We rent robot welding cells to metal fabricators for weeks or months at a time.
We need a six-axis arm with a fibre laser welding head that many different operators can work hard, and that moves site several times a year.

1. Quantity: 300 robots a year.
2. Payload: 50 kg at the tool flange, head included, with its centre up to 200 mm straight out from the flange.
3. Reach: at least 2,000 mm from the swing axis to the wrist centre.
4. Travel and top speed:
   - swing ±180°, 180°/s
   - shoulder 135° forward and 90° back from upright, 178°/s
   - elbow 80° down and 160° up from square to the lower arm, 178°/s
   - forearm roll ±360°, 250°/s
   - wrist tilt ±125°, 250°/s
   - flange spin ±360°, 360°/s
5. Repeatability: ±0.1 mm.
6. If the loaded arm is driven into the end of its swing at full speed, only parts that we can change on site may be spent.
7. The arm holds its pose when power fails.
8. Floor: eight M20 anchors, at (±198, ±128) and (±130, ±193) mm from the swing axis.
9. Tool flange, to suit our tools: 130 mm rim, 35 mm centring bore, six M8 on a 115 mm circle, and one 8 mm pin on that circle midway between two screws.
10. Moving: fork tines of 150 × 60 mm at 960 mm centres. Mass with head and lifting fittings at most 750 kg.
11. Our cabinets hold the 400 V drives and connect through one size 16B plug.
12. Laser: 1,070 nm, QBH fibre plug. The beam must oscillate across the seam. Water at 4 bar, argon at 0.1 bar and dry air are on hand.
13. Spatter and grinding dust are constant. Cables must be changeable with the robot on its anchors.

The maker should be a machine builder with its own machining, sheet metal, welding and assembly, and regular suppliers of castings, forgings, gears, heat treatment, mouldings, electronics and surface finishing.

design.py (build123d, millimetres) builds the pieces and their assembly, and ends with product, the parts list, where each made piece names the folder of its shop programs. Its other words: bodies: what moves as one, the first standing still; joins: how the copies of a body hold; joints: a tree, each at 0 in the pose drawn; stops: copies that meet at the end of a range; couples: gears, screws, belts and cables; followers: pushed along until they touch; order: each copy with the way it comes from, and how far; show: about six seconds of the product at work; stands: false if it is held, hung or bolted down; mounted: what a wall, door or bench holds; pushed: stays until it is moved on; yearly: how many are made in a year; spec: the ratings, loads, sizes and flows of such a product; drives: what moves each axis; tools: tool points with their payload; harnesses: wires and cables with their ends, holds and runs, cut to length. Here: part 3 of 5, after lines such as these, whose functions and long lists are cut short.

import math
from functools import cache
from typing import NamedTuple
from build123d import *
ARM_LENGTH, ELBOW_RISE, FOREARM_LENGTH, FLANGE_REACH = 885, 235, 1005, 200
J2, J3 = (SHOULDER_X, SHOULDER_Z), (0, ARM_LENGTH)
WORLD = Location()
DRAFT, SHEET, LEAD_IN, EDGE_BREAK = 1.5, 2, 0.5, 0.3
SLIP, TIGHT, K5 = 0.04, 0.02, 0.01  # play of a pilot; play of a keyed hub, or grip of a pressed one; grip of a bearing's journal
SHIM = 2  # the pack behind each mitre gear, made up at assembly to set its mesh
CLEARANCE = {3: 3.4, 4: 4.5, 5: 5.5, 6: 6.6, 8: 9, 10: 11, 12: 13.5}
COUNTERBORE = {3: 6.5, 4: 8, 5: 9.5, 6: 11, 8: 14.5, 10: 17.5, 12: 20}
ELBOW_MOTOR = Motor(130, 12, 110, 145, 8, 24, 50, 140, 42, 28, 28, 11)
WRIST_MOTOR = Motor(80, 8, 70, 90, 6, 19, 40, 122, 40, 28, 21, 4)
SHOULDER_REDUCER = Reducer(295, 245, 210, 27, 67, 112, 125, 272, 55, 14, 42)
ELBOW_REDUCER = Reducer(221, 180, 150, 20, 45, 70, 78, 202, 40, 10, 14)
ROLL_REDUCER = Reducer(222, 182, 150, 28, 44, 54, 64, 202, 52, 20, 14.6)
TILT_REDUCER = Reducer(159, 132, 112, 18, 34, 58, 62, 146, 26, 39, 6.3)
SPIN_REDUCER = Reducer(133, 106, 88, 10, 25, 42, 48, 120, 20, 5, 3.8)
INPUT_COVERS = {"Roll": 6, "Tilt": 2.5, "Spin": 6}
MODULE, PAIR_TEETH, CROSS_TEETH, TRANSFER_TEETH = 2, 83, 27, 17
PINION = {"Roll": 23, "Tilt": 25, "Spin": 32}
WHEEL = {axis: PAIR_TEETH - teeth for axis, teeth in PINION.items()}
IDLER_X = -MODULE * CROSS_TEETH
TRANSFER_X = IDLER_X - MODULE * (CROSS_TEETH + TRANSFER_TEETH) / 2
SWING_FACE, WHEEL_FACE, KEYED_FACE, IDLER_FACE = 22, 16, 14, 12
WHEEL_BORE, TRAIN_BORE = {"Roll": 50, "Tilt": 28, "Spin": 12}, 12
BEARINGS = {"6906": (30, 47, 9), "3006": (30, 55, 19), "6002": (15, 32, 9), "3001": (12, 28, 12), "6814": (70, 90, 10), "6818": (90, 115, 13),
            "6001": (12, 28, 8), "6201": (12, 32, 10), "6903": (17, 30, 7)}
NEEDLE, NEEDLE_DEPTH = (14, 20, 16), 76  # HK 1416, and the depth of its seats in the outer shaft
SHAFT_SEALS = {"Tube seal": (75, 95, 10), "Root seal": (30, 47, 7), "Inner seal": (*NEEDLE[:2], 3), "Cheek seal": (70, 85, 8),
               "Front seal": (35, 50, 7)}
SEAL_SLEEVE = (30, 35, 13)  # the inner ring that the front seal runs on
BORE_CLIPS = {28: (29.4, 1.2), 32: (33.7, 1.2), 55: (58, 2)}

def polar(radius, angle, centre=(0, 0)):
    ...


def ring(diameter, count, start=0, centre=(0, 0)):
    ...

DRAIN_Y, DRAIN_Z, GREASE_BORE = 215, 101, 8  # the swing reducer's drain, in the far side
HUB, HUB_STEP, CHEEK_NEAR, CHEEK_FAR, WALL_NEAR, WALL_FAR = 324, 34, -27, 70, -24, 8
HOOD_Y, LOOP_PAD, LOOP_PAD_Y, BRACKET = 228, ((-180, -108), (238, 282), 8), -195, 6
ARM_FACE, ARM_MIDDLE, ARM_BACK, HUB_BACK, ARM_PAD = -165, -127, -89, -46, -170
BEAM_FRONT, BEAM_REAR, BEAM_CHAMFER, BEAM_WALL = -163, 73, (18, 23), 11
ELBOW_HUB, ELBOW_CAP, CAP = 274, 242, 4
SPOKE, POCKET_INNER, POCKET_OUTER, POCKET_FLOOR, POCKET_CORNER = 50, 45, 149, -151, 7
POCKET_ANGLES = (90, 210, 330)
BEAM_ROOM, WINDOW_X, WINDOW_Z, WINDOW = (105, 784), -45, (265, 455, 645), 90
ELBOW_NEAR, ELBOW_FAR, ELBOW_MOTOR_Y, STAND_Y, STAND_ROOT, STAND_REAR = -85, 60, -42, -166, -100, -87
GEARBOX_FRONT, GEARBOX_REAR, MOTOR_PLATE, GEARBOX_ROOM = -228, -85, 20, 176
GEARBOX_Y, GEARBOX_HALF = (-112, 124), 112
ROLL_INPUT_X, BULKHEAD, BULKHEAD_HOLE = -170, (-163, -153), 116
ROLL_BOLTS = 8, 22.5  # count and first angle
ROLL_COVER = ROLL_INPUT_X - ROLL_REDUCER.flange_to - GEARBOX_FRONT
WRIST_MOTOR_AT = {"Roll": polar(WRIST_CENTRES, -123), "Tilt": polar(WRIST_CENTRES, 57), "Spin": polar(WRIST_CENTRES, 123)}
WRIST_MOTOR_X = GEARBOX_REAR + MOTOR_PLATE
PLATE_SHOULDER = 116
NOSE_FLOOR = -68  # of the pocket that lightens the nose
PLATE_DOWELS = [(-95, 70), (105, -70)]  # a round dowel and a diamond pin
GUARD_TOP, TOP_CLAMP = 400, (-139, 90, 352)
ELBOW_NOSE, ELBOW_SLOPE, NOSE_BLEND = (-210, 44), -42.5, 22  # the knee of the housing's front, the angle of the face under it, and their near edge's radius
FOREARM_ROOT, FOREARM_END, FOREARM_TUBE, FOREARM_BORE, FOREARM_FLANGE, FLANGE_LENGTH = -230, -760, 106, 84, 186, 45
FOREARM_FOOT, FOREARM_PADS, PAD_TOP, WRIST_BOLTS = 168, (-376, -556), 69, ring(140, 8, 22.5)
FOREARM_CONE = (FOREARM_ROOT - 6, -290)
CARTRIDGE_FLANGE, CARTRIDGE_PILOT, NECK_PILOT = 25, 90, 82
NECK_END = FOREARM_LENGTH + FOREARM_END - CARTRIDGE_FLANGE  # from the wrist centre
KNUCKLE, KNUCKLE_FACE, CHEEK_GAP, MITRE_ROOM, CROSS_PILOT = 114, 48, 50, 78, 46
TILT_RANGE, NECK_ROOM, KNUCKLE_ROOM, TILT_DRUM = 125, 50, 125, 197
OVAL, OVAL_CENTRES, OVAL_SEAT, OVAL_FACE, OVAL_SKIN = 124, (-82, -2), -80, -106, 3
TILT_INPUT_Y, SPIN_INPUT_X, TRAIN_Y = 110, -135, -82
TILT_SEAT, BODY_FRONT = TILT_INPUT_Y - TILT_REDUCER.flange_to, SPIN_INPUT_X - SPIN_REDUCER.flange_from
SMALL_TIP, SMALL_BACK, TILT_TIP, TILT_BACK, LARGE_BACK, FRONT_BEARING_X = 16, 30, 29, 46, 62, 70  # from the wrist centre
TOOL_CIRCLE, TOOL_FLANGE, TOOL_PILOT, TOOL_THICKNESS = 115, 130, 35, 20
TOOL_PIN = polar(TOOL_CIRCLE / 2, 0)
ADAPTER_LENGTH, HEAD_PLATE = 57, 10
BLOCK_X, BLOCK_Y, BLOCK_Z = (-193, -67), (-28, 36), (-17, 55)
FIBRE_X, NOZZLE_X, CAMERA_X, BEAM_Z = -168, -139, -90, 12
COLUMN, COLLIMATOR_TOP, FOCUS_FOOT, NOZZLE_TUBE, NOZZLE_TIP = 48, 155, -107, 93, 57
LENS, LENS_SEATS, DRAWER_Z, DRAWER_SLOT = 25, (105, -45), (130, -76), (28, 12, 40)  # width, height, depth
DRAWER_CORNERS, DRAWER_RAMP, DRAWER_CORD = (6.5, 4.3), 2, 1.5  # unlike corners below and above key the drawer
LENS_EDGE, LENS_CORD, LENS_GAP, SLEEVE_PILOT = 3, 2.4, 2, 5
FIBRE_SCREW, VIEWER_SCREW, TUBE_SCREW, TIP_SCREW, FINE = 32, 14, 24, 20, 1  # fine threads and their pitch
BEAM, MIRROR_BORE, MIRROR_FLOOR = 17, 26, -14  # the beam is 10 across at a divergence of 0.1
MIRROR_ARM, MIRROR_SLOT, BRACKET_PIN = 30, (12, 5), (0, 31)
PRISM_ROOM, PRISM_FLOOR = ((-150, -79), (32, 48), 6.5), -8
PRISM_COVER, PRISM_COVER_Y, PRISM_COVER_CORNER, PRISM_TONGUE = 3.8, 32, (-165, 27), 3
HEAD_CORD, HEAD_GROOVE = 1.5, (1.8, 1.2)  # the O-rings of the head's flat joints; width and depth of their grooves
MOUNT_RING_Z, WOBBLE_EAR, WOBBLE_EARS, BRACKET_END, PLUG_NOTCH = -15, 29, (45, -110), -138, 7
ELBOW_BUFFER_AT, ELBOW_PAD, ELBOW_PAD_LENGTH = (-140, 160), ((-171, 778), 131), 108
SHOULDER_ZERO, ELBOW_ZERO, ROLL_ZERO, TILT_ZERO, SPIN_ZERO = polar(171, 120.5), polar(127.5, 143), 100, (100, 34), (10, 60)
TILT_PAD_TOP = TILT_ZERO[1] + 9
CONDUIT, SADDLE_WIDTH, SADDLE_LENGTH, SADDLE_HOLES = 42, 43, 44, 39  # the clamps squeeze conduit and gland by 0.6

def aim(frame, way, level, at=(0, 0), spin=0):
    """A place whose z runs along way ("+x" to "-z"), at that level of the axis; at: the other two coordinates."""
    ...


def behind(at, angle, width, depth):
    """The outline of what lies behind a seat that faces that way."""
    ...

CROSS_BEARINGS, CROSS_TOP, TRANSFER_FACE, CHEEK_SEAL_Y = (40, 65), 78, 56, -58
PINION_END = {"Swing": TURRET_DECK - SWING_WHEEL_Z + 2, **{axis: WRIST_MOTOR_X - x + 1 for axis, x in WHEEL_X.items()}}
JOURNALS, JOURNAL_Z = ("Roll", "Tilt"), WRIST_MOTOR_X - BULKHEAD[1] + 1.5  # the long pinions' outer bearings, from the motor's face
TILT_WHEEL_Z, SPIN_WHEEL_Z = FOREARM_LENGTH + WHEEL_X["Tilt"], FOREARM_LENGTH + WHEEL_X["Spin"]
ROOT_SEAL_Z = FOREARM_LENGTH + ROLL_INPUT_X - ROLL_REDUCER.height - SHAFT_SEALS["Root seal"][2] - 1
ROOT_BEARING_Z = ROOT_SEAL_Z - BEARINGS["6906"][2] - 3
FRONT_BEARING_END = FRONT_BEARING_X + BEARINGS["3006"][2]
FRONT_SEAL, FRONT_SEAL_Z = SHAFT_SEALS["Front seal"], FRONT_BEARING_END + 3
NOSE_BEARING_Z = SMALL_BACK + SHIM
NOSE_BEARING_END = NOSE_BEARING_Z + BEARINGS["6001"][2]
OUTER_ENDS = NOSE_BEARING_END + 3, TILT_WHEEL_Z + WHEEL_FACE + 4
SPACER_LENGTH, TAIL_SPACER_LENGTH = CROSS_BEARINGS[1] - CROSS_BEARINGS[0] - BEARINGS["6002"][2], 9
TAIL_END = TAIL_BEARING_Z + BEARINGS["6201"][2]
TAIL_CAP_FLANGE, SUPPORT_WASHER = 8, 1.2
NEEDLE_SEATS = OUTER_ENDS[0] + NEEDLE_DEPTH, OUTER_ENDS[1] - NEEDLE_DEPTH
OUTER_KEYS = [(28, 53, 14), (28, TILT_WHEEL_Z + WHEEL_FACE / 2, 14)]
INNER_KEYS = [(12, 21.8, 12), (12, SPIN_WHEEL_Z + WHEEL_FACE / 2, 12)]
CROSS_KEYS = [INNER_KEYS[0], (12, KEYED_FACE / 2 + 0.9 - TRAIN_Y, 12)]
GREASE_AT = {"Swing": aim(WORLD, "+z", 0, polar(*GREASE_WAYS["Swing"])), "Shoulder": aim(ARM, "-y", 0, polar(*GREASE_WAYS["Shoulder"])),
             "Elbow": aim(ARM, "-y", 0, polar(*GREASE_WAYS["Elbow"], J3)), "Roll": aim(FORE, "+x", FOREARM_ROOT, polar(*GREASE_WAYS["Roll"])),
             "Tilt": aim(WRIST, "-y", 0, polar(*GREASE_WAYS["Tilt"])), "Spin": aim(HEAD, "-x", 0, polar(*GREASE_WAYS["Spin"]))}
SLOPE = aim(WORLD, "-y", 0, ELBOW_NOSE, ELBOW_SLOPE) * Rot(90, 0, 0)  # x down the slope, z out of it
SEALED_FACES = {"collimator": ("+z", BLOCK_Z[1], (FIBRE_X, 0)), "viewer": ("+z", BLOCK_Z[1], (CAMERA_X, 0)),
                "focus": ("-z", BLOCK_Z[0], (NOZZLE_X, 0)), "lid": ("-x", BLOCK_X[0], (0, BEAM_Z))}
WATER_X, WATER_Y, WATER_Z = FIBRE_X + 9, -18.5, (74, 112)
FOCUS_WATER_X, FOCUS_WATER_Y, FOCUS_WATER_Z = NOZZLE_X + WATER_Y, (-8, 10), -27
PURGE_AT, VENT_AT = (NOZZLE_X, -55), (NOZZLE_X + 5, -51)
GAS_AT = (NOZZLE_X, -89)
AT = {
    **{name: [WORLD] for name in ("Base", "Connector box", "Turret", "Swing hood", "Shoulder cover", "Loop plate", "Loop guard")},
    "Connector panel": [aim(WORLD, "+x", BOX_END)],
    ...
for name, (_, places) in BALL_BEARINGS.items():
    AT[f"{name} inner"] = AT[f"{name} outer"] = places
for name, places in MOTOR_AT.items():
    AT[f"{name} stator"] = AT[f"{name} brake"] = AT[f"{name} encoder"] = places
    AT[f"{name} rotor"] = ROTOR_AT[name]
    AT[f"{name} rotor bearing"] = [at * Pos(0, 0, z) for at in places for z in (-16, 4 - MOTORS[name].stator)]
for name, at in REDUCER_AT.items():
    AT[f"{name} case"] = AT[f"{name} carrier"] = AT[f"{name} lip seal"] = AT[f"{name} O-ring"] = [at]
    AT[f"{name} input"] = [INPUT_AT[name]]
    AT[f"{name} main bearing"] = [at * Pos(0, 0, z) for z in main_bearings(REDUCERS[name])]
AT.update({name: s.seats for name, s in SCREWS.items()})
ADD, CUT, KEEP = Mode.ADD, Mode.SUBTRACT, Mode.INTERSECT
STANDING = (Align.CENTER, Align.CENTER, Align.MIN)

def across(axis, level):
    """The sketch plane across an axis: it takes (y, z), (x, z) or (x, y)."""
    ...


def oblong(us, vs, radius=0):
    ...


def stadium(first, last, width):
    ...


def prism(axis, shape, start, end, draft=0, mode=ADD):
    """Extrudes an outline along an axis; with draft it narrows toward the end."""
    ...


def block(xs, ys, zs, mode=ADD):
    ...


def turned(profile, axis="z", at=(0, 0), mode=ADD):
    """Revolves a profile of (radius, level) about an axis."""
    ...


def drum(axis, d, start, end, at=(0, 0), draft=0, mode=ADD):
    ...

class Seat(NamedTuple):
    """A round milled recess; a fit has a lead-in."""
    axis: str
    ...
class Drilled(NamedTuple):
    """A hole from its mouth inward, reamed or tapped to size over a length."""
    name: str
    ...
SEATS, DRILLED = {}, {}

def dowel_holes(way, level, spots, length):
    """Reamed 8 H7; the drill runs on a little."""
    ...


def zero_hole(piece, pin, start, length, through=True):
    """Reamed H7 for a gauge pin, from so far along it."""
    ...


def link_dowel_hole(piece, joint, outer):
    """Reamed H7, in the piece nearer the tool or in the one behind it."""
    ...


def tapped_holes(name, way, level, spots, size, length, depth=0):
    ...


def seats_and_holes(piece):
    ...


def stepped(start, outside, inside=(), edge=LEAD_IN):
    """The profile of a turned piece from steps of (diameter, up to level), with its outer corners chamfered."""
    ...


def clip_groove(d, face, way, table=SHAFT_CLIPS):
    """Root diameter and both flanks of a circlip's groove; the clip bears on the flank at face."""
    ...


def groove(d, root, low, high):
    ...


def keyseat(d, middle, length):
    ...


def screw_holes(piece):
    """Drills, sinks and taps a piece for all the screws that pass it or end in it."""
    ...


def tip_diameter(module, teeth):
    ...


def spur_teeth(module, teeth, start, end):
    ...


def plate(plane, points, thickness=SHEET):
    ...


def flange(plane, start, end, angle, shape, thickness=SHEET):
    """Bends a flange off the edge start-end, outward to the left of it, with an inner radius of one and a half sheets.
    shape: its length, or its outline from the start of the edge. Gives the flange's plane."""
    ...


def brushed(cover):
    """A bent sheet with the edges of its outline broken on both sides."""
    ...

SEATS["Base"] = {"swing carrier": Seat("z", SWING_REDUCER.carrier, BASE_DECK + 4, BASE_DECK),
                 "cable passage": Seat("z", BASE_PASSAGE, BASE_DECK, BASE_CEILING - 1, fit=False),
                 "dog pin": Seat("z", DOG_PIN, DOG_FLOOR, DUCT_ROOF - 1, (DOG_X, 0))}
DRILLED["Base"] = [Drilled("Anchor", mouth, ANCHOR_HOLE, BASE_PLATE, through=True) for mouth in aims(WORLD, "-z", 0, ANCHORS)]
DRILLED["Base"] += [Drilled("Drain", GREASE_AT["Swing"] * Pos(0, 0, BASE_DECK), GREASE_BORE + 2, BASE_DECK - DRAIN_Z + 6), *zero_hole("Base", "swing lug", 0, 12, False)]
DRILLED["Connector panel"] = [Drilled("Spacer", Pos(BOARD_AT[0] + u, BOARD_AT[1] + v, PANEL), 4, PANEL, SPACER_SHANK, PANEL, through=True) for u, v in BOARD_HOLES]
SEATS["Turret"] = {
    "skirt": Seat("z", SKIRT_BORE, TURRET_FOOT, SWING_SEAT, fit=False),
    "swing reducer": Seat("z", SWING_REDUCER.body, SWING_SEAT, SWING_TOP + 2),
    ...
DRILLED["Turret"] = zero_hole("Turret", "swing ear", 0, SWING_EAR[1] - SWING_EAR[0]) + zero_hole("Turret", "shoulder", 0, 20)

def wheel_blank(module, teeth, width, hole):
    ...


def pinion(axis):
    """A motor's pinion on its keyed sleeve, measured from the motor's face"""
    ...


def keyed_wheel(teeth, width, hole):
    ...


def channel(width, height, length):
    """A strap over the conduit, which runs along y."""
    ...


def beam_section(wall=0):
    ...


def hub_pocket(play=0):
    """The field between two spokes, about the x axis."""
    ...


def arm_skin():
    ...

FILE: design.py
def elbow_recess():
    with BuildPart() as recess:
        turned([(0, ARM_BACK + 1), (117, ARM_BACK + 1), (114, -139, 8), (0, -139)], "y", J3)
    return recess.part


@cache
def arm_room():
    """The hollow of the beam, with the windows that held its core"""
    with BuildPart() as room:
        prism("z", beam_section(BEAM_WALL), *BEAM_ROOM)
        drum("y", HUB + 6, ARM_FACE, ARM_BACK, mode=CUT)
        drum("y", ELBOW_HUB - 12, ARM_FACE, ARM_BACK, J3, mode=CUT)
        for z in WINDOW_Z:
            drum("y", WINDOW, ARM_MIDDLE, ARM_BACK + 30, (WINDOW_X, z), 3)
    return room.part


SHOULDER_OUTPUT_Y = CHEEK_NEAR + SHOULDER_REDUCER.flange_from - SHOULDER_REDUCER.height
ELBOW_OUTPUT_Y = ELBOW_NEAR + ELBOW_REDUCER.flange_from - ELBOW_REDUCER.height
SEATS["Lower arm"] = {"shoulder carrier": Seat("y", SHOULDER_REDUCER.carrier, SHOULDER_OUTPUT_Y + 4, SHOULDER_OUTPUT_Y),
                      "elbow carrier": Seat("y", ELBOW_REDUCER.carrier, ELBOW_OUTPUT_Y + 4, ELBOW_OUTPUT_Y, J3)}
DRILLED["Lower arm"] = zero_hole("Lower arm", "arm foot", 0, 12, False) + zero_hole("Lower arm", "arm head", 0, 12, False)


def make_lower_arm():
    with BuildPart() as arm:
        add(arm_skin())
        add(arm_room(), mode=CUT)
        add(elbow_recess(), mode=CUT)
        prism("y", behind(*ELBOW_PAD, ELBOW_PAD_LENGTH, -20), ARM_FACE - 1, ARM_BACK + 1, mode=CUT)
        for angle in POCKET_ANGLES:
            prism("y", Rot(0, 0, angle) * hub_pocket(), ARM_FACE - 8, POCKET_FLOOR, mode=CUT)
        seats_and_holes("Lower arm")
    return arm.part


def make_hub_cap():
    with BuildPart() as cap:
        prism("z", hub_pocket(0.4), 0, CAP)
        screw_holes("Hub cap")
    return cap.part


def make_elbow_cap():
    with BuildPart() as cap:
        Cylinder(ELBOW_CAP / 2, CAP, align=STANDING)
        screw_holes("Elbow cap")
    return cap.part


def make_cable_guard():
    with BuildPart() as guard:
        channel(62, 58, 150)
        screw_holes("Cable guard")
    return guard.part


# ================================================================ elbow
# Its toe takes the lower arm's strikers, one from each side.
ELBOW_STAND = [(-94, 138), (STAND_REAR, 138), (STAND_REAR, 284), (-174, 284), (-174, 261), (-112, 261), (-112, 198), (-174, 198), (-174, 177), (-140, 177)]
STRIKER_RELIEF = [(-190, 150), (-145, 175), (-92, 132)]  # lets the lower arm's striker come round
GEARBOX_FACE = ((-130, 130), (120, 370))
TOP_SEAT = ((-240, -60), (50, 150))  # the flat under the top saddle


@cache
def elbow_skin():
    low, high = ELBOW_RISE - GEARBOX_HALF, ELBOW_RISE + GEARBOX_HALF
    body = [(ELBOW_NOSE[0], 200), ELBOW_NOSE, polar(190, ELBOW_SLOPE, ELBOW_NOSE), (60, 0), (30, 114), (GEARBOX_REAR + 5, 114), (GEARBOX_REAR + 5, 200)]
    with BuildPart() as nose:
        prism("y", body, 0, ELBOW_NEAR + 2, DRAFT)
        fillet(nose.faces().sort_by(Axis.Y)[0].edges().filter_by(lambda edge: edge.center().X < -100 and edge.center().Z < 150), NOSE_BLEND)
    with BuildPart() as skin:
        turned([(0, GEARBOX_FRONT), (114, GEARBOX_FRONT), (120, GEARBOX_FRONT + 6), (120, -180), (100, -176), (0, -176)], "x", (0, ELBOW_RISE))
        for end, front in zip(GEARBOX_Y, ([(-212, high + 10), (-212, 270), (-190, 240), *STRIKER_RELIEF], [(-190, high + 10), (-190, low)])):
            prism("y", [*front, (GEARBOX_REAR + 6, low), (GEARBOX_REAR + 6, high + 10)], 0, end, DRAFT)
        prism("y", body, 0, ELBOW_FAR, DRAFT)
        add(nose.part)
        for end in (ELBOW_NEAR, ELBOW_FAR):
            drum("y", 236, 0, end, draft=DRAFT)
        for end in (-46, 46):  # the equipment pad
            prism("y", oblong((-218, -186), (340, 383), 4), 0, end, DRAFT)
        prism("y", oblong((-222, -178), (176, 216), 4), 0, 134, DRAFT)
        prism("y", ELBOW_STAND, STAND_ROOT, STAND_Y, DRAFT)
        drum("y", 36, ELBOW_NEAR + 4, ELBOW_NEAR - 1, (-138, 30), DRAFT)
    return skin.part


@cache
def gearbox_room():
    """Room for the three spur pairs"""
    with BuildPart() as room:
        drum("x", GEARBOX_ROOM, GEARBOX_REAR + 8, BULKHEAD[1], (0, ELBOW_RISE), 0.6)
        for axis, (y, z) in WRIST_MOTOR_AT.items():
            drum("x", tip_diameter(MODULE, PINION[axis]) + 10, GEARBOX_REAR + 8, BULKHEAD[1], (y, ELBOW_RISE + z), 0.6)
    return room.part


@cache
def elbow_pockets():
    """The pocket of the elbow motor, and the one that lightens the nose"""
    with BuildPart() as pockets:
        drum("y", 184, ELBOW_FAR + 4, ELBOW_MOTOR_Y + 3, draft=1)
        prism("y", [(-182, 104, 10), (-182, 62, 10), (-128, 12, 8), (-106, 58, 30), (-56, 104, 8)], ELBOW_FAR + 4, NOSE_FLOOR, 1)
    return pockets.part


ROLL_SEAT = ROLL_INPUT_X - ROLL_REDUCER.flange_from
SEATS["Elbow housing"] = {
    "roll flange": Seat("x", ROLL_REDUCER.flange + 1, GEARBOX_FRONT, ROLL_SEAT, (0, ELBOW_RISE), False),
    "roll reducer": Seat("x", ROLL_REDUCER.body, ROLL_SEAT, BULKHEAD[0], (0, ELBOW_RISE)),
    "bulkhead": Seat("x", BULKHEAD_HOLE, BULKHEAD[1], BULKHEAD[0] - 4, (0, ELBOW_RISE), False),
    **{f"{axis.lower()} journal": Seat("x", BEARINGS["6903"][1], BULKHEAD[1], BULKHEAD[0] - 1, (y, ELBOW_RISE + z))
       for axis, (y, z) in WRIST_MOTOR_AT.items() if axis in JOURNALS},
    "elbow reducer": Seat("y", ELBOW_REDUCER.body, ELBOW_NEAR, ELBOW_NEAR + ELBOW_REDUCER.flange_from + 1),
    "motor face": Seat("y", 172, ELBOW_MOTOR_Y + 3, ELBOW_MOTOR_Y, fit=False),
    "elbow motor": Seat("y", ELBOW_MOTOR.pilot, ELBOW_MOTOR_Y, ELBOW_NEAR + ELBOW_REDUCER.flange_from)}
DRILLED["Elbow housing"] = dowel_holes("+x", GEARBOX_REAR, [(y, ELBOW_RISE + z) for y, z in PLATE_DOWELS], 10) + zero_hole("Elbow housing", "elbow", 0, 15)


def make_elbow_housing():
    with BuildPart() as housing:
        add(elbow_skin())
        add(gearbox_room(), mode=CUT)
        add(elbow_pockets(), mode=CUT)
        block((GEARBOX_REAR, GEARBOX_REAR + 10), *GEARBOX_FACE, CUT)
        prism("z", oblong(*TOP_SEAT), TOP_CLAMP[2], 365, mode=CUT)
        seats_and_holes("Elbow housing")
    return housing.part


ROLL_COVER_PROFILE = stepped(0, [(ROLL_REDUCER.flange + 0.5, ROLL_COVER)],
                             [(ROLL_REDUCER.body + 0.3, ROLL_REDUCER.case - ROLL_REDUCER.flange_to + 0.5), (ROLL_REDUCER.carrier + 4, ROLL_COVER)])
SEATS["Roll cover"] = {f"screw head {k}": Seat("z", COUNTERBORE[8], 0, 9, at, False) for k, at in enumerate(ring(ROLL_REDUCER.circle, *ROLL_BOLTS), 1)}
DRILLED["Roll cover"] = zero_hole("Roll cover", "roll", 12, ROLL_COVER)


def make_roll_cover():
    """Closes the gearbox's face, flush, over the roll reducer's screws."""
    with BuildPart() as cover:
        turned(ROLL_COVER_PROFILE)
        seats_and_holes("Roll cover")
    return cover.part


def journal_profile(axis):
    """A spigot in the pinion's bore, a collar that clamps the pinion, and the seat of its outer bearing"""
    start, (d, _, width) = PINION_END[axis], BEARINGS["6903"]
    end, head, shank = JOURNAL_Z + width, COUNTERBORE[6] / 2, CLEARANCE[6] / 2
    outside = stepped(start - 10, [(WRIST_MOTOR.shaft - TIGHT, start), (28, start + 3), (20, JOURNAL_Z), (d + K5, end)], edge=0.3)[:-2]
    return [*outside, (head, end), (head, JOURNAL_Z + 0.5), (shank, JOURNAL_Z + 0.5), (shank, start - 10)]


def make_roll_journal():
    return plain_turned(journal_profile("Roll"))


def make_tilt_journal():
    return plain_turned(journal_profile("Tilt"))


PLATE_TOP = GUARD_TOP - SHEET - ELBOW_RISE
PLATE_OUTLINE = [(GEARBOX_Y[0], -110, 8), (GEARBOX_Y[1], -110, 8), (GEARBOX_Y[1], PLATE_SHOULDER, 8), (60, PLATE_SHOULDER, 12), (60, PLATE_TOP, 4),
                 (-30, PLATE_TOP, 4), (-30, PLATE_SHOULDER, 12), (GEARBOX_Y[0], PLATE_SHOULDER, 8)]

SEATS["Motor plate"] = {
    **{f"{axis.lower()} motor": Seat("z", WRIST_MOTOR.pilot, MOTOR_PLATE, -0.5, at) for axis, at in WRIST_MOTOR_AT.items()},
    "tail bearing": Seat("z", BEARINGS["6201"][1], MOTOR_PLATE, -0.5)}
DRILLED["Motor plate"] = dowel_holes("-z", 0, PLATE_DOWELS, 11)


def make_motor_plate():
    with BuildPart() as lid:
        prism("z", PLATE_OUTLINE, 0, MOTOR_PLATE)
        seats_and_holes("Motor plate")
    return lid.part


TAIL_CAP = stepped(-3, [(BEARINGS["6201"][1] - SLIP, 0), (54, TAIL_CAP_FLANGE)], [(27, 5), (0, TAIL_CAP_FLANGE)])


def make_tail_cap():
    """Closes the bore in which the tail bearing floats"""
    return plain_turned(TAIL_CAP, "Tail cap")


def make_roll_wheel():
    return keyed_wheel(WHEEL["Roll"], WHEEL_FACE, WHEEL_BORE["Roll"])


def make_tilt_wheel():
    return keyed_wheel(WHEEL["Tilt"], WHEEL_FACE, WHEEL_BORE["Tilt"])


def make_spin_wheel():
    return keyed_wheel(WHEEL["Spin"], WHEEL_FACE, WHEEL_BORE["Spin"])


def make_roll_pinion():
    return pinion("Roll")


def make_tilt_pinion():
    return pinion("Tilt")


def make_spin_pinion():
    return pinion("Spin")


GUARD_SIDE = -86


def bent_rear_guard():
    top = GUARD_TOP - 5
    with BuildPart() as guard:
        side = plate(across("y", GUARD_SIDE), [(-5, top), (-5, 336, 4), (100, 336, 4), (100, 314, 4), (228, 314, 3), (228, 278, 3),
                                               (268, 278), (268, 360), (196, top)])
        flange(side, (-5, top), (194, top), -90, [(0, 0), (199, 0), (199, 180, 6), (-80, 180, 6), (-80, 50, 6), (0, 8)])
        flange(side, *(tuple(Vector(196, top) + Vector(72, 360 - top) * f)[:2] for f in (0.03, 0.97)), -90, 180)
        flange(side, (268, 357), (268, 278), -90, 180)
        screw_holes("Rear guard")
    return guard.part


def make_rear_guard():
    return brushed(bent_rear_guard())


def make_guard_stay():
    """Carries the rear guard from the motor plate, between the motors' plugs"""
    top = GUARD_TOP - SHEET
    with BuildPart() as stay:
        prism("y", [(WRIST_MOTOR_X, top), (195, top, 10), (270, 361, 10), (270, 284, 3), (254, 284, 3), (254, 351, 10), (191, top - 18, 20),
                    (110, top - 18, 20), (WRIST_MOTOR_X, top - 44)], -MOTOR_PLATE / 2, MOTOR_PLATE / 2)
        screw_holes("Guard stay")
    return stay.part


def make_plug_tray():
    with BuildPart() as tray:
        side = plate(across("y", GUARD_SIDE + SHEET), oblong((130, 260), (280, 334)))
        flange(side, (260, 280), (130, 280), -90, 100)
    return tray.part


def make_clamp_plate():
    with BuildPart() as carrier:
        prism("y", [(-166, 262, 4), (-108, 160, 4), (-76, 160, 4), (2, 240, 4), (-36, 286, 4), (-146, 286, 4)], STAND_Y, STAND_Y - BRACKET)
        screw_holes("Clamp plate")
    return carrier.part


def make_elbow_cover():
    near, far = ELBOW_FAR + 5, 172
    with BuildPart() as cover:
        slope = plate(Plane(SLOPE * Pos(0, 0, -SHEET)), oblong((2, 150), (-far, -near)))
        front = flange(slope, (2, -far), (2, -near), -90 - ELBOW_SLOPE, 72)
        flange(slope, (45, -near), (115, -near), -90, 21)
        flange(front, (far - near, 66), (far - near, 22), -90, 21)
        screw_holes("Elbow cover")
    return cover.part


DRESS_STEPS = [(oblong((-x, x), (-y, y), 3), height) for x, y, height in ((31, 40, 6), (25, 35, 13), (19, 29, 28))]


def make_dress_block():
    with BuildPart() as pad:
        for plan, height in DRESS_STEPS:
            prism("z", plan, 0, height)
        screw_holes("Dress block")
    return pad.part


def make_dress_bracket():
    with BuildPart() as bracket:
        foot = plate(Plane.XY, [(6, -34), (32, -34, 4), (58, 4, 4), (58, 32, 4), (6, 32)], BRACKET)
        leg = flange(foot, (6, -34), (6, 32), 90, [(0, 0), (66, 0), (66, 224, 3), (16, 224, 3), (0, 110)], BRACKET)
        with Locations(*(leg.location * Pos(40, 165 + side * SADDLE_HOLES) for side in (-1, 1))):
            Cylinder(CLEARANCE[6] / 2, BRACKET, align=STANDING, mode=CUT)  # for the clamp of the head's fibre and hoses
        screw_holes("Dress bracket")
    return bracket.part


# ================================================================ forearm
FLANGE_NECK = [(FOREARM_TUBE / 2 + 7, FOREARM_END + FLANGE_LENGTH), (FOREARM_TUBE / 2, FOREARM_END + FLANGE_LENGTH + 8)]


@cache
def forearm_skin():
    foot, r, rim, back = FOREARM_FOOT / 2, FOREARM_TUBE / 2, FOREARM_FLANGE / 2, FOREARM_END + FLANGE_LENGTH
    with BuildPart() as skin:
        turned([(0, FOREARM_ROOT), (foot, FOREARM_ROOT), (foot, FOREARM_CONE[0]), (r, FOREARM_CONE[1], 60), *FLANGE_NECK[::-1], (rim - 3, back),
                (rim, back - 4), (rim, FOREARM_END + 14), (rim + 2, FOREARM_END + 12), (rim + 2, FOREARM_END), (0, FOREARM_END)], "x")
        for x in FOREARM_PADS:
            drum("z", 48, 30, PAD_TOP, (x, 0), 3)
        prism("x", [(70, -16), (ROLL_ZERO + 9, -8, 5), (ROLL_ZERO + 10, 0), (ROLL_ZERO + 9, 8, 5), (70, 16)], FOREARM_ROOT, FOREARM_ROOT - 11)  # the ear of the zero pin
        prism("y", [(FOREARM_ROOT + x, z) for x, z in ((-9.5, -17), (-10, 0), (-9.5, 17), (-12, 17), (-12, -17))], foot - 2, ROLL_ZERO + 11, mode=CUT)
    return skin.part


FOREARM_ROOM = [(0, FOREARM_ROOT + 40), (20, FOREARM_ROOT + 40), (20, -258, 10), (FOREARM_BORE / 2, -300, 30),
                (FOREARM_BORE / 2, FOREARM_END - 50), (0, FOREARM_END - 50)]
ROLL_OUTPUT_X = ROLL_INPUT_X - ROLL_REDUCER.height
SEATS["Forearm"] = {"roll carrier": Seat("x", ROLL_REDUCER.carrier, FOREARM_ROOT, ROLL_OUTPUT_X),
                    "root bearing": Seat("x", BEARINGS["6906"][1], ROLL_OUTPUT_X, ROLL_OUTPUT_X - 34),
                    "cartridge": Seat("x", CARTRIDGE_PILOT, FOREARM_END, FOREARM_END + 9)}
# For the clamps of the head's fibre and hoses
DRILLED["Forearm"] = tapped_holes("Dress clamp", "+z", PAD_TOP, [(x + dx, 0) for x in FOREARM_PADS for dx in (-12, 12)], 6, 12)
DRILLED["Forearm"] += zero_hole("Forearm", "roll", 0, 10) + link_dowel_hole("Forearm", "roll", True) + link_dowel_hole("Forearm", "forearm", False)
DRILLED["Forearm"] += [Drilled("Drain", AT["Forearm"][0].inverse() * GREASE_AT["Roll"] * Pos(0, 0, ROLL_OUTPUT_X - FOREARM_ROOT), GREASE_BORE + 2, 24)]
DRILLED["Roll carrier"] = link_dowel_hole("Roll carrier", "roll", False)


def make_forearm():
    with BuildPart() as arm:
        add(forearm_skin())
        turned(FOREARM_ROOM, "x", mode=CUT)
        seats_and_holes("Forearm")
    return arm.part


OUTER_BORE = 18
OUTER_SHAFT = stepped(OUTER_ENDS[0], [(28 - TIGHT, LARGE_BACK + SHIM), (30 + K5, FRONT_BEARING_END + SEAL_SLEEVE[2]), (32, ROOT_BEARING_Z),
                                      (30 + K5, ROOT_SEAL_Z + 10), (29.2, TILT_WHEEL_Z), (28 - TIGHT, OUTER_ENDS[1])],
                      [(NEEDLE[1], NEEDLE_SEATS[0]), (OUTER_BORE, NEEDLE_SEATS[1]), (NEEDLE[1], OUTER_ENDS[1])], 0.3)
OUTER_GROOVES = {30: clip_groove(30, FRONT_BEARING_X, -1), 28: clip_groove(28, TILT_WHEEL_Z + WHEEL_FACE, 1)}
# The inner shaft is hardened and ground bar, and runs in two needle bearings in the outer one. Its first critical speed is 6,100 rpm, twice its 3,060.
INNER_SEATS = [(12 - TIGHT, SMALL_TIP, NOSE_BEARING_Z), (12 + K5, NOSE_BEARING_Z, NOSE_BEARING_END), (12 + K5, SPIN_WHEEL_Z - SUPPORT_WASHER, TAIL_END - 0.3)]
INNER_SHAFT = stepped(SMALL_TIP, [*((d, end) for d, _, end in INNER_SEATS[:2]), (NEEDLE[0], INNER_SEATS[2][1]), INNER_SEATS[2][::2]], edge=0.3)
CROSS_SHAFT = stepped(SMALL_TIP, [(12 - TIGHT, SMALL_BACK + SHIM), (15 + K5, CROSS_BEARINGS[1] + 9), (19, -TRAIN_Y), (12 - TIGHT, KEYED_FACE - TRAIN_Y - 0.2)], edge=0.3)
CROSS_GROOVES = {15: clip_groove(15, CROSS_BEARINGS[0], -1)}


def shaft(name, profile, grooves, keys):
    """A drive shaft, measured from the point where its mitre gear's axis meets the mate's"""
    with BuildPart() as rod:
        turned(profile)
        for d, sizes in grooves.items():
            groove(d, *sizes)
        for key in keys:
            keyseat(*key)
        screw_holes(name)
    return rod.part


def make_outer_shaft():
    return shaft("Outer shaft", OUTER_SHAFT, OUTER_GROOVES, OUTER_KEYS)


def make_inner_shaft():
    return shaft("Inner shaft", INNER_SHAFT, {}, INNER_KEYS)


def make_cross_shaft():
    return shaft("Cross shaft", CROSS_SHAFT, CROSS_GROOVES, CROSS_KEYS)


CARTRIDGE_END = NECK_END + CARTRIDGE_FLANGE + 8
CARTRIDGE = stepped(FRONT_BEARING_X - 6, [(68, NECK_END - 14), (NECK_PILOT - SLIP, NECK_END), (168, CARTRIDGE_END - 8), (CARTRIDGE_PILOT - SLIP, CARTRIDGE_END)],
                    [(55, FRONT_BEARING_END), (FRONT_SEAL[1], FRONT_SEAL_Z + FRONT_SEAL[2]), (44, CARTRIDGE_END)])
CARTRIDGE_GROOVE = clip_groove(55, FRONT_BEARING_X, -1, BORE_CLIPS)
DRILLED["Shaft cartridge"] = link_dowel_hole("Shaft cartridge", "forearm", True) + link_dowel_hole("Shaft cartridge", "neck", False)


def make_shaft_cartridge():
    """Carries the long shafts' front bearing into the wrist's neck, with the seal that keeps the wrist's grease out of the forearm; only its flange shows."""
    with BuildPart() as cartridge:
        turned(CARTRIDGE)
        groove(55, *CARTRIDGE_GROOVE)
        seats_and_holes("Shaft cartridge")
    return cartridge.part


# ================================================================ wrist
@cache
def wrist_housing_skin():
    with BuildPart() as skin:
        turned([(0, 10), (46, 10), (46, 110), (50, 176), (55, 178), (56, 186), (80, 194), (80, NECK_END), (0, NECK_END)], "x")
        drum("y", KNUCKLE, -KNUCKLE_FACE, KNUCKLE_FACE)
        for end in (-50, 20):
            prism("z", oblong((193, NECK_END - 1), (-82, 82)), 0, end, 3)
        for end in (-6, TILT_PAD_TOP):  # the pad of the tilt's zero pin
            prism("z", oblong((TILT_ZERO[0] - 11, TILT_ZERO[0] + 11), (10, KNUCKLE_FACE - 1), 3), 0, end, DRAFT)
    return skin.part


def neck_room():
    """The cored hollow of neck and knuckle"""
    radius = MITRE_ROOM / 2 - 0.5
    with BuildPart() as room:
        turned([(0, 19), (radius, 19, 3), (radius, NECK_END + 60), (0, NECK_END + 60)], "x")
        turned([(0, -25), (radius - 2.5, -25, 4), (radius - 2.5, 85), (0, 85)], "y")
    return room.part


SEATS["Wrist housing"] = {"cartridge": Seat("x", NECK_PILOT, NECK_END, NECK_END - 15), "tilt carrier": Seat("y", MITRE_ROOM, KNUCKLE_FACE, 20),
                          "cross housing": Seat("y", CROSS_PILOT, -KNUCKLE_FACE, -24)}
DRILLED["Wrist housing"] = zero_hole("Wrist housing", "tilt", TILT_SEAT - KNUCKLE_FACE + 1, 10, False) + link_dowel_hole("Wrist housing", "neck", True)


def make_wrist_housing():
    with BuildPart() as housing:
        add(wrist_housing_skin())
        add(neck_room(), mode=CUT)
        seats_and_holes("Wrist housing")
    return housing.part


def neck_sweep(reach):
    """The room that the knuckle and its neck sweep between the cheeks."""
    nose, slope = KNUCKLE_ROOM / 2, math.radians(180 - TILT_RANGE)
    edge = lambda x: (-x * math.sin(slope) - NECK_ROOM) / math.cos(slope)
    far = -(reach * math.cos(slope) + NECK_ROOM) / math.sin(slope)
    return [(-nose, edge(-nose)), (far, reach), (reach, reach), (reach, -reach), (far, -reach), (-nose, -edge(-nose))]


@cache
def wrist_body_skin():
    front = [(0, 86), (56, 84), (TILT_SEAT, 62), (TILT_SEAT, -62), (56, -84), (0, -86), (-56, -84), (OVAL_SEAT, -46), (OVAL_SEAT, 46), (-56, 84)]
    with BuildPart() as skin:
        prism("x", front, BODY_FRONT, -100)
        prism("z", [(-110, 0), (-113, 90), (-90, 90), (-90, -90), (-113, -90)], -90, 90, mode=CUT)
        for end in (OVAL_SEAT, TILT_SEAT):
            prism("y", stadium(*OVAL_CENTRES, OVAL + 2), 0, end, 1)
        prism("y", [(-120, 66), (-30, 90), (-30, -90), (-120, -66)], 0, TILT_SEAT, DRAFT)
        prism("y", [(-120, 84), (-100, 60), (-100, -60), (-120, -84)], 0, -CHEEK_GAP, DRAFT)
        drum("y", TILT_DRUM, 0, TILT_SEAT, draft=DRAFT)
        prism("y", oblong((70, TILT_ZERO[0] + 11), (TILT_ZERO[1] - 11, TILT_ZERO[1] + 11), 8), 0, TILT_SEAT, DRAFT)  # the ear of the zero pin
    return skin.part


def spin_room():
    """The cored room of the last mitre pair, flattened for the transfer shaft's housing"""
    with BuildPart() as room:
        turned([(0, BODY_FRONT - 45), (44, BODY_FRONT - 45), (44, -74), (0, -74)], "x")
        prism("y", [(x - 7, z) for x, z in neck_sweep(120)], -CHEEK_GAP, CHEEK_GAP, mode=CUT)
        block((BODY_FRONT + 10, -60), (-50, -28), (-50, 50), CUT)
    return room.part


CHEEK_SEAT, SPIN_COVER_X = BEARINGS["6814"][2] - CROSS_TOP, SPIN_INPUT_X + INPUT_COVERS["Spin"] + 0.5
SEATS["Wrist body"] = {
    "tilt reducer": Seat("y", TILT_REDUCER.body, TILT_SEAT, CHEEK_GAP - 1),
    "cheek bearing": Seat("y", BEARINGS["6814"][1] - TIGHT, OVAL_SEAT, CHEEK_SEAT),
    "cheek seal": Seat("y", SHAFT_SEALS["Cheek seal"][1], CHEEK_SEAT, CHEEK_SEAL_Y),
    "cheek passage": Seat("y", BEARINGS["6814"][0] + 3, CHEEK_SEAL_Y, 1 - CHEEK_GAP, fit=False),
    "transfer room": Seat("y", BEARINGS["6814"][0] + 1, OVAL_SEAT, -TRANSFER_FACE, (TRANSFER_X, 0)),
    "transfer housing": Seat("y", CROSS_PILOT, -TRANSFER_FACE, -27, (TRANSFER_X, 0)),
    "idler stud": Seat("y", BEARINGS["3001"][0], OVAL_SEAT, OVAL_SEAT + 8, (IDLER_X, 0)),
    "spin reducer": Seat("x", SPIN_REDUCER.body, BODY_FRONT, SPIN_INPUT_X + 0.5),
    "spin cover": Seat("x", SPIN_REDUCER.carrier + 6, SPIN_INPUT_X + 0.5, SPIN_COVER_X, fit=False)}
DRILLED["Wrist body"] = zero_hole("Wrist body", "tilt", 0, TILT_SEAT - CHEEK_GAP) + link_dowel_hole("Wrist body", "nose", False)


def make_wrist_body():
    with BuildPart() as body:
        add(wrist_body_skin())
        prism("y", neck_sweep(120), -CHEEK_GAP, CHEEK_GAP, mode=CUT)
        add(spin_room(), mode=CUT)
        seats_and_holes("Wrist body")
    return body.part


CROSS_HOUSING, TRANSFER_HOUSING = (stepped(CROSS_BEARINGS[0] - 4, [(CROSS_PILOT - SLIP, face), (BEARINGS["6814"][0] + grip, CROSS_TOP)],
                                           [(32, CROSS_BEARINGS[1] + 9), (28, CROSS_TOP)]) for face, grip in ((KNUCKLE_FACE, TIGHT), (TRANSFER_FACE, 0)))
CROSS_HOUSING_GROOVE = clip_groove(32, CROSS_BEARINGS[0], -1, BORE_CLIPS)
INNER_SPACER, TAIL_SPACER = (stepped(0, [(outside, length)], [(d + 0.1, length)], 0.3) for d, outside, length in ((15, 19, SPACER_LENGTH), (12, 17, TAIL_SPACER_LENGTH)))
OUTER_SPACER = stepped(0, [(31.9, SPACER_LENGTH)], [(27, SPACER_LENGTH)], 0.3)
IDLER_STUD = stepped(-9.5, [(12 - TIGHT, -2), (16, 0), (12 + K5, IDLER_FACE - 0.2)], [(5.5, IDLER_FACE - 0.2)], 0.3)


def plain_turned(profile, name=""):
    with BuildPart() as piece:
        turned(profile)
        seats_and_holes(name)
    return piece.part


def make_cross_housing():
    """Holds a cross shaft's bearings; on the tilt axis it is also the near cheek's journal"""
    with BuildPart() as housing:
        turned(CROSS_HOUSING)
        groove(32, *CROSS_HOUSING_GROOVE)
        screw_holes("Cross housing")
    return housing.part


def make_transfer_housing():
    """Holds the transfer shaft's bearings; its flange ends inside the cheek"""
    with BuildPart() as housing:
        turned(TRANSFER_HOUSING)
        groove(32, *CROSS_HOUSING_GROOVE)
        screw_holes("Transfer housing")
    return housing.part


def make_tail_spacer():
    return plain_turned(TAIL_SPACER)


def make_inner_spacer():
    return plain_turned(INNER_SPACER)


def make_outer_spacer():
    return plain_turned(OUTER_SPACER)


def make_idler_stud():
    return plain_turned(IDLER_STUD)


def make_cross_gear():
    return keyed_wheel(CROSS_TEETH, KEYED_FACE, TRAIN_BORE)


def make_transfer_gear():
    return keyed_wheel(TRANSFER_TEETH, KEYED_FACE, TRAIN_BORE)


IDLER_BORE = BEARINGS["3001"][1] - TIGHT


def make_idler_gear():
    with BuildPart() as gear:
        turned(wheel_blank(MODULE, CROSS_TEETH, IDLER_FACE, IDLER_BORE))
        spur_teeth(MODULE, CROSS_TEETH, 0, IDLER_FACE)
    return gear.part


OVAL_ROOM = 86  # its rim holds the cheek bearing in


def make_oval_cover():
    with BuildPart() as cover:
        prism("y", stadium(*OVAL_CENTRES, OVAL), OVAL_SEAT, OVAL_FACE)
        chamfer(cover.faces().sort_by(Axis.Y)[0].edges(), 1)
        prism("y", stadium(*OVAL_CENTRES, OVAL_ROOM), OVAL_SEAT, OVAL_FACE + OVAL_SKIN, mode=CUT)
        screw_holes("Oval cover")
    return cover.part


TILT_CAP = stepped(0, [(184, 14), (TILT_DRUM, 32), (180, 41)], [(161, 37), (0, 41)], 1)
NOSE_GAP = 0.5  # under the ring's rim, so that its screws clamp the reducer's flange alone
NOSE_RING = stepped(NOSE_GAP, [(160, 5), (164, 18), (156, 36), (148, 52)], [(SPIN_REDUCER.flange + 0.1, 15), (108, 23), (132, 52)], 1)
TOOL_FLANGE_PROFILE = stepped(0, [(TOOL_FLANGE - SLIP, TOOL_THICKNESS)], [(SPIN_REDUCER.carrier, 3), (0, TOOL_THICKNESS - 7), (TOOL_PILOT, TOOL_THICKNESS)])


def make_tilt_cap():
    return plain_turned(TILT_CAP, "Tilt cap")


DRILLED["Nose ring"] = zero_hole("Nose ring", "spin", 0, 8.5) + link_dowel_hole("Nose ring", "nose", True)


def make_nose_ring():
    return plain_turned(NOSE_RING, "Nose ring")


DRILLED["Tool flange"] = dowel_holes("+z", TOOL_THICKNESS, [TOOL_PIN], 11) + zero_hole("Tool flange", "spin", 9, 9, False)
DRILLED["Tool flange"] += link_dowel_hole("Tool flange", "flange", True)
DRILLED["Spin carrier"] = link_dowel_hole("Spin carrier", "flange", False)


def make_tool_flange():
    with BuildPart() as disc:
        turned(TOOL_FLANGE_PROFILE)
        seats_and_holes("Tool flange")
    return disc.part


# ================================================================ welding head
ADAPTER_SPIGOT, ADAPTER_NOSE = (TOOL_PILOT - SLIP) / 2, 28
ADAPTER = [(0, -5), (ADAPTER_SPIGOT - 0.5, -5), (ADAPTER_SPIGOT, -4.5), (ADAPTER_SPIGOT, 0), (68.5, 0), (69, 0.5), (69, 8), (41, 22, 30), (41, ADAPTER_LENGTH),
           *stepped(ADAPTER_LENGTH, [(82, ADAPTER_LENGTH), (ADAPTER_NOSE - SLIP, ADAPTER_LENGTH + 4)])[4:-1]]
DRILLED["Adapter"] = dowel_holes("-z", 0, [TOOL_PIN], 6) + dowel_holes("+z", ADAPTER_LENGTH, [(BRACKET_PIN[0], -BRACKET_PIN[1])], 11)


def make_adapter():
    with BuildPart() as adapter:
        turned(ADAPTER)
        seats_and_holes("Adapter")
    return adapter.part


BRACKET_Z = (-42, 53)
BRACKET_PLAN = [(-ADAPTER_LENGTH, -31), (-ADAPTER_LENGTH, BLOCK_Y[1] + HEAD_PLATE), (BRACKET_END, BLOCK_Y[1] + HEAD_PLATE),
                (BRACKET_END, BLOCK_Y[1]), (BLOCK_X[1], BLOCK_Y[1]), (BLOCK_X[1], -31)]
BRACKET_SIDE = [(-ADAPTER_LENGTH, BRACKET_Z[0]), (-ADAPTER_LENGTH, BRACKET_Z[1]), (BRACKET_END, BRACKET_Z[1]), (BRACKET_END, -30), (BRACKET_END + 12, BRACKET_Z[0])]
SEATS["Head bracket"] = {"adapter": Seat("x", ADAPTER_NOSE, -ADAPTER_LENGTH, BLOCK_X[1] - 1)}
DRILLED["Head bracket"] = [*dowel_holes("+x", -ADAPTER_LENGTH, [BRACKET_PIN], 6),
                           *tapped_holes("Dress clamp", "+y", BLOCK_Y[1] + HEAD_PLATE, [(-128, 24), (-104, 24)], 5, 6)]


def make_head_bracket():
    with BuildPart() as bracket:
        prism("z", BRACKET_PLAN, *BRACKET_Z)
        prism("y", BRACKET_SIDE, -40, 60, mode=KEEP)
        seats_and_holes("Head bracket")
    return bracket.part


SEATS["Mirror block"] = {name: Seat("y", MIRROR_BORE, BLOCK_Y[1], MIRROR_FLOOR, (x, BEAM_Z)) for name, x in (("wobble unit", FIBRE_X), ("fixed mirror", NOZZLE_X))}
SEATS["Mirror block"] |= {f"{name} ring": Seat(way[1], LENS + 2 * HEAD_GROOVE[0], level, level - int(way[0] + "1") * HEAD_GROOVE[1], at, False)
                          for name, (way, level, at) in SEALED_FACES.items()}
SEATS["Mirror block"] |= {"collimator sleeve": Seat("z", LENS, BLOCK_Z[1] - HEAD_GROOVE[1], BLOCK_Z[1] - SLEEVE_PILOT, (FIBRE_X, 0)),
                          "focus sleeve": Seat("z", LENS, BLOCK_Z[0] + HEAD_GROOVE[1], BLOCK_Z[0] + SLEEVE_PILOT, (NOZZLE_X, 0))}
SIDE_PANEL, SIDE_PANEL_Y = oblong((BLOCK_X[0] + 3, BLOCK_X[1] - 4), (BLOCK_Z[0] + 3, BLOCK_Z[1] - 4), 5.5), BLOCK_Y[0] + 1
DRILLED["Mirror block"] = [Drilled("Cross beam", aim(WORLD, "-x", BLOCK_X[0], (0, BEAM_Z)), BEAM, NOZZLE_X - BLOCK_X[0]),
                           Drilled("Beam in", Pos(FIBRE_X, 0, BLOCK_Z[1]), BEAM, BLOCK_Z[1] - BEAM_Z),
                           Drilled("Beam out", aim(WORLD, "-z", BLOCK_Z[0], (NOZZLE_X, 0)), BEAM, 52),
                           Drilled("Viewing tube", Pos(CAMERA_X, 0, BLOCK_Z[1]), VIEWER_SCREW - FINE, 11, VIEWER_SCREW, 9, FINE)]


def mirror_slot():
    return Pos(NOZZLE_X, BEAM_Z) * stadium(0, MIRROR_ARM + 1, MIRROR_SLOT[0])


def prism_room(wider=0):
    (front, rear), (low, high), radius = PRISM_ROOM
    return oblong((front - wider, rear + wider), (low - wider, high + wider), radius + wider)


COVER_RECESS = oblong((PRISM_COVER_CORNER[0] - 0.3, BLOCK_X[1] + 8), (PRISM_COVER_CORNER[1] - 0.3, BLOCK_Z[1] + 8), 6.5)
COVER_PLAN = [(*PRISM_COVER_CORNER, 6.5), (BLOCK_X[1] - 0.3, PRISM_COVER_CORNER[1]), (BLOCK_X[1] - 0.3, BLOCK_Z[1]), (PRISM_COVER_CORNER[0], BLOCK_Z[1])]


def make_prism_cover():
    """Its tongue carries the O-ring into the prism's pocket"""
    with BuildPart() as cover:
        prism("y", COVER_PLAN, PRISM_COVER_Y, PRISM_COVER_Y + PRISM_COVER)
        prism("y", prism_room(-0.1), PRISM_COVER_Y, PRISM_COVER_Y - PRISM_TONGUE)
        screw_holes("Prism cover")
    return cover.part


def make_mirror_block():
    """The beam comes down on the wobbling mirror, crosses to the fixed one and leaves downward.
    An O-ring shuts every opening, so the head is closed in clean air, and stays closed when it comes off its bracket."""
    with BuildPart() as body:
        block(BLOCK_X, BLOCK_Y, BLOCK_Z)
        prism("y", COVER_RECESS, BLOCK_Y[1], PRISM_COVER_Y, mode=CUT)
        prism("y", prism_room(HEAD_GROOVE[0]), PRISM_COVER_Y, PRISM_COVER_Y - HEAD_GROOVE[1], mode=CUT)
        prism("y", prism_room(), PRISM_COVER_Y, PRISM_FLOOR, mode=CUT)
        prism("y", mirror_slot(), BLOCK_Y[1], BLOCK_Y[1] - MIRROR_SLOT[1], mode=CUT)
        prism("y", SIDE_PANEL, BLOCK_Y[0], SIDE_PANEL_Y, mode=CUT)
        seats_and_holes("Mirror block")
    return body.part


def make_front_lid():
    with BuildPart() as lid:
        prism("z", oblong(BLOCK_Y, BLOCK_Z, 2), 0, SHEET)
        screw_holes("Front lid")
    return lid.part


def column(x):
    return oblong((x - COLUMN / 2, x + COLUMN / 2), (-COLUMN / 2, COLUMN / 2))


def drawer_section(z=0, play=0):
    width, height, _ = DRAWER_SLOT
    points = oblong((play - width / 2, width / 2 - play), (z + play - height / 2, z + height / 2 - play))
    return [(u, v, DRAWER_CORNERS[v > z] - play) for u, v, _ in points]


def drawer_slot(x, z):
    """Its chamfered mouth leads the tongue in, presses the window's seal down, and is the O-ring's groove."""
    face = x - COLUMN / 2
    prism("x", drawer_section(z), face, face + DRAWER_SLOT[2], mode=CUT)
    prism("x", drawer_section(z, -DRAWER_RAMP), face, face + DRAWER_RAMP + 1, 45, CUT)


COOLER, COOLER_TOP = ((FIBRE_X - 46, FIBRE_X), (-8, COLUMN / 2)), 104

NOTCHES = [oblong((FIBRE_X - 36, FIBRE_X - 8), zs, 3.5) for zs in ((45, 82), (108, 120))]
NOTCH_FLOOR, BEAM_BORE = -17, 16
SEATS["Collimator block"] = {"lens": Seat("z", LENS, BLOCK_Z[1], LENS_SEATS[0], (FIBRE_X, 0))}
DRILLED["Collimator block"] = [Drilled("Beam", Pos(FIBRE_X, 0, COLLIMATOR_TOP), BEAM_BORE, COLLIMATOR_TOP - BLOCK_Z[1], through=True),
                               Drilled("Fibre socket", Pos(FIBRE_X, 0, COLLIMATOR_TOP), FIBRE_SCREW - FINE, 11, FIBRE_SCREW, 9, FINE),
                               *tapped_holes("Water port", "-y", -COLUMN / 2, [(WATER_X, z) for z in WATER_Z], 5, 5)]


def plug_notch():
    """The water plug stands in it, clear of the joint, so a leak runs off outside"""
    return Pos(WATER_X, WATER_Y) * Rot(0, 0, -90) * stadium(0, 12, 9)


def make_collimator_block():
    with BuildPart() as body:
        prism("z", column(FIBRE_X), BLOCK_Z[1], COLLIMATOR_TOP)
        prism("z", oblong(*COOLER), BLOCK_Z[1], COOLER_TOP)
        for notch in NOTCHES:
            prism("y", notch, -COLUMN / 2, NOTCH_FLOOR, mode=CUT)
        prism("z", plug_notch(), BLOCK_Z[1], BLOCK_Z[1] + PLUG_NOTCH, mode=CUT)
        drawer_slot(FIBRE_X, DRAWER_Z[0])
        seats_and_holes("Collimator block")
    return body.part


SEATS["Focus block"] = {"lens": Seat("z", LENS, BLOCK_Z[0], LENS_SEATS[1], (NOZZLE_X, 0))}
DRILLED["Focus block"] = [Drilled("Beam", Pos(NOZZLE_X, 0, BLOCK_Z[0]), BEAM_BORE, BLOCK_Z[0] - FOCUS_FOOT, through=True),
                          Drilled("Nozzle tube", aim(WORLD, "-z", FOCUS_FOOT, (NOZZLE_X, 0)), TUBE_SCREW - FINE, 22, TUBE_SCREW, 12, FINE),
                          *tapped_holes("Gas port", "+y", COLUMN / 2, [GAS_AT, PURGE_AT], 5, 6, 20),
                          *tapped_holes("Vent", "-y", -COLUMN / 2, [VENT_AT], 5, 6, 22),
                          *tapped_holes("Water port", "-x", NOZZLE_X - COLUMN / 2, [(y, FOCUS_WATER_Z) for y in FOCUS_WATER_Y], 5, 5)]


def make_focus_block():
    with BuildPart() as body:
        prism("z", column(NOZZLE_X), FOCUS_FOOT, BLOCK_Z[0])
        drawer_slot(NOZZLE_X, DRAWER_Z[1])
        seats_and_holes("Focus block")
    return body.part


# Each sleeve holds a lens by an O-ring, and centres that lens's block on the mirror block
COLLIMATOR_SLEEVE, FOCUS_SLEEVE = (stepped(0, [(LENS - TIGHT, length)], [(LENS - 4, length)], 0.3) for length in (
    depth + SLEEVE_PILOT - LENS_EDGE - LENS_GAP for depth in (LENS_SEATS[0] - BLOCK_Z[1], BLOCK_Z[0] - LENS_SEATS[1])))


def make_collimator_sleeve():
    return plain_turned(COLLIMATOR_SLEEVE)


def make_focus_sleeve():
    return plain_turned(FOCUS_SLEEVE)


DRAWER_FRONT, WINDOW_SEAT = oblong((-21, 21), (-10, 17), 2), 20
DRAWER_X, DRAWER_PLAY = (-COLUMN / 2 - 8, -COLUMN / 2, 14), 0.1
SEATS["Window drawer"] = {"window": Seat("z", WINDOW_SEAT, DRAWER_SLOT[1] / 2 - DRAWER_PLAY, 0), "beam": Seat("z", 17, 0, -7, fit=False)}


def make_window_drawer():
    with BuildPart() as drawer:
        prism("x", DRAWER_FRONT, *DRAWER_X[:2])
        prism("x", drawer_section(play=DRAWER_PLAY), *DRAWER_X[1:])
        seats_and_holes("Window drawer")
    return drawer.part


NOZZLE_TUBE_PROFILE = stepped(-10, [(TUBE_SCREW, 0), (35, 20), (34, 40), (33, NOZZLE_TUBE)], [(TIP_SCREW - FINE, NOZZLE_TUBE)], 0.3)
NOZZLE_TIP_PROFILE = [(9.5, -9), (10, -8.5), (10, 0), (16.5, 0), (16.5, 3), (8, 34), (6.5, NOZZLE_TIP - 1), (5.5, NOZZLE_TIP),
                      (3, NOZZLE_TIP), (3, 24), (6, 24), (6, -9)]
TUBE_RINGS = [(35, 31, z, z + 2) for z in (20, 40)]
TUBE_RELIEF, TIP_RELIEF, TIP_THREAD = (22.4, -2, 0), (18.4, -2, 0), 11


def make_nozzle_tube():
    with BuildPart() as tube:
        turned(NOZZLE_TUBE_PROFILE)
        groove(TUBE_SCREW, *TUBE_RELIEF)
        for sizes in TUBE_RINGS:
            groove(*sizes)
        drum("z", TIP_SCREW, NOZZLE_TUBE - TIP_THREAD, NOZZLE_TUBE, mode=CUT)
    return tube.part


def make_nozzle_tip():
    with BuildPart() as tip:
        turned(NOZZLE_TIP_PROFILE)
        groove(TIP_SCREW, *TIP_RELIEF)
    return tip.part
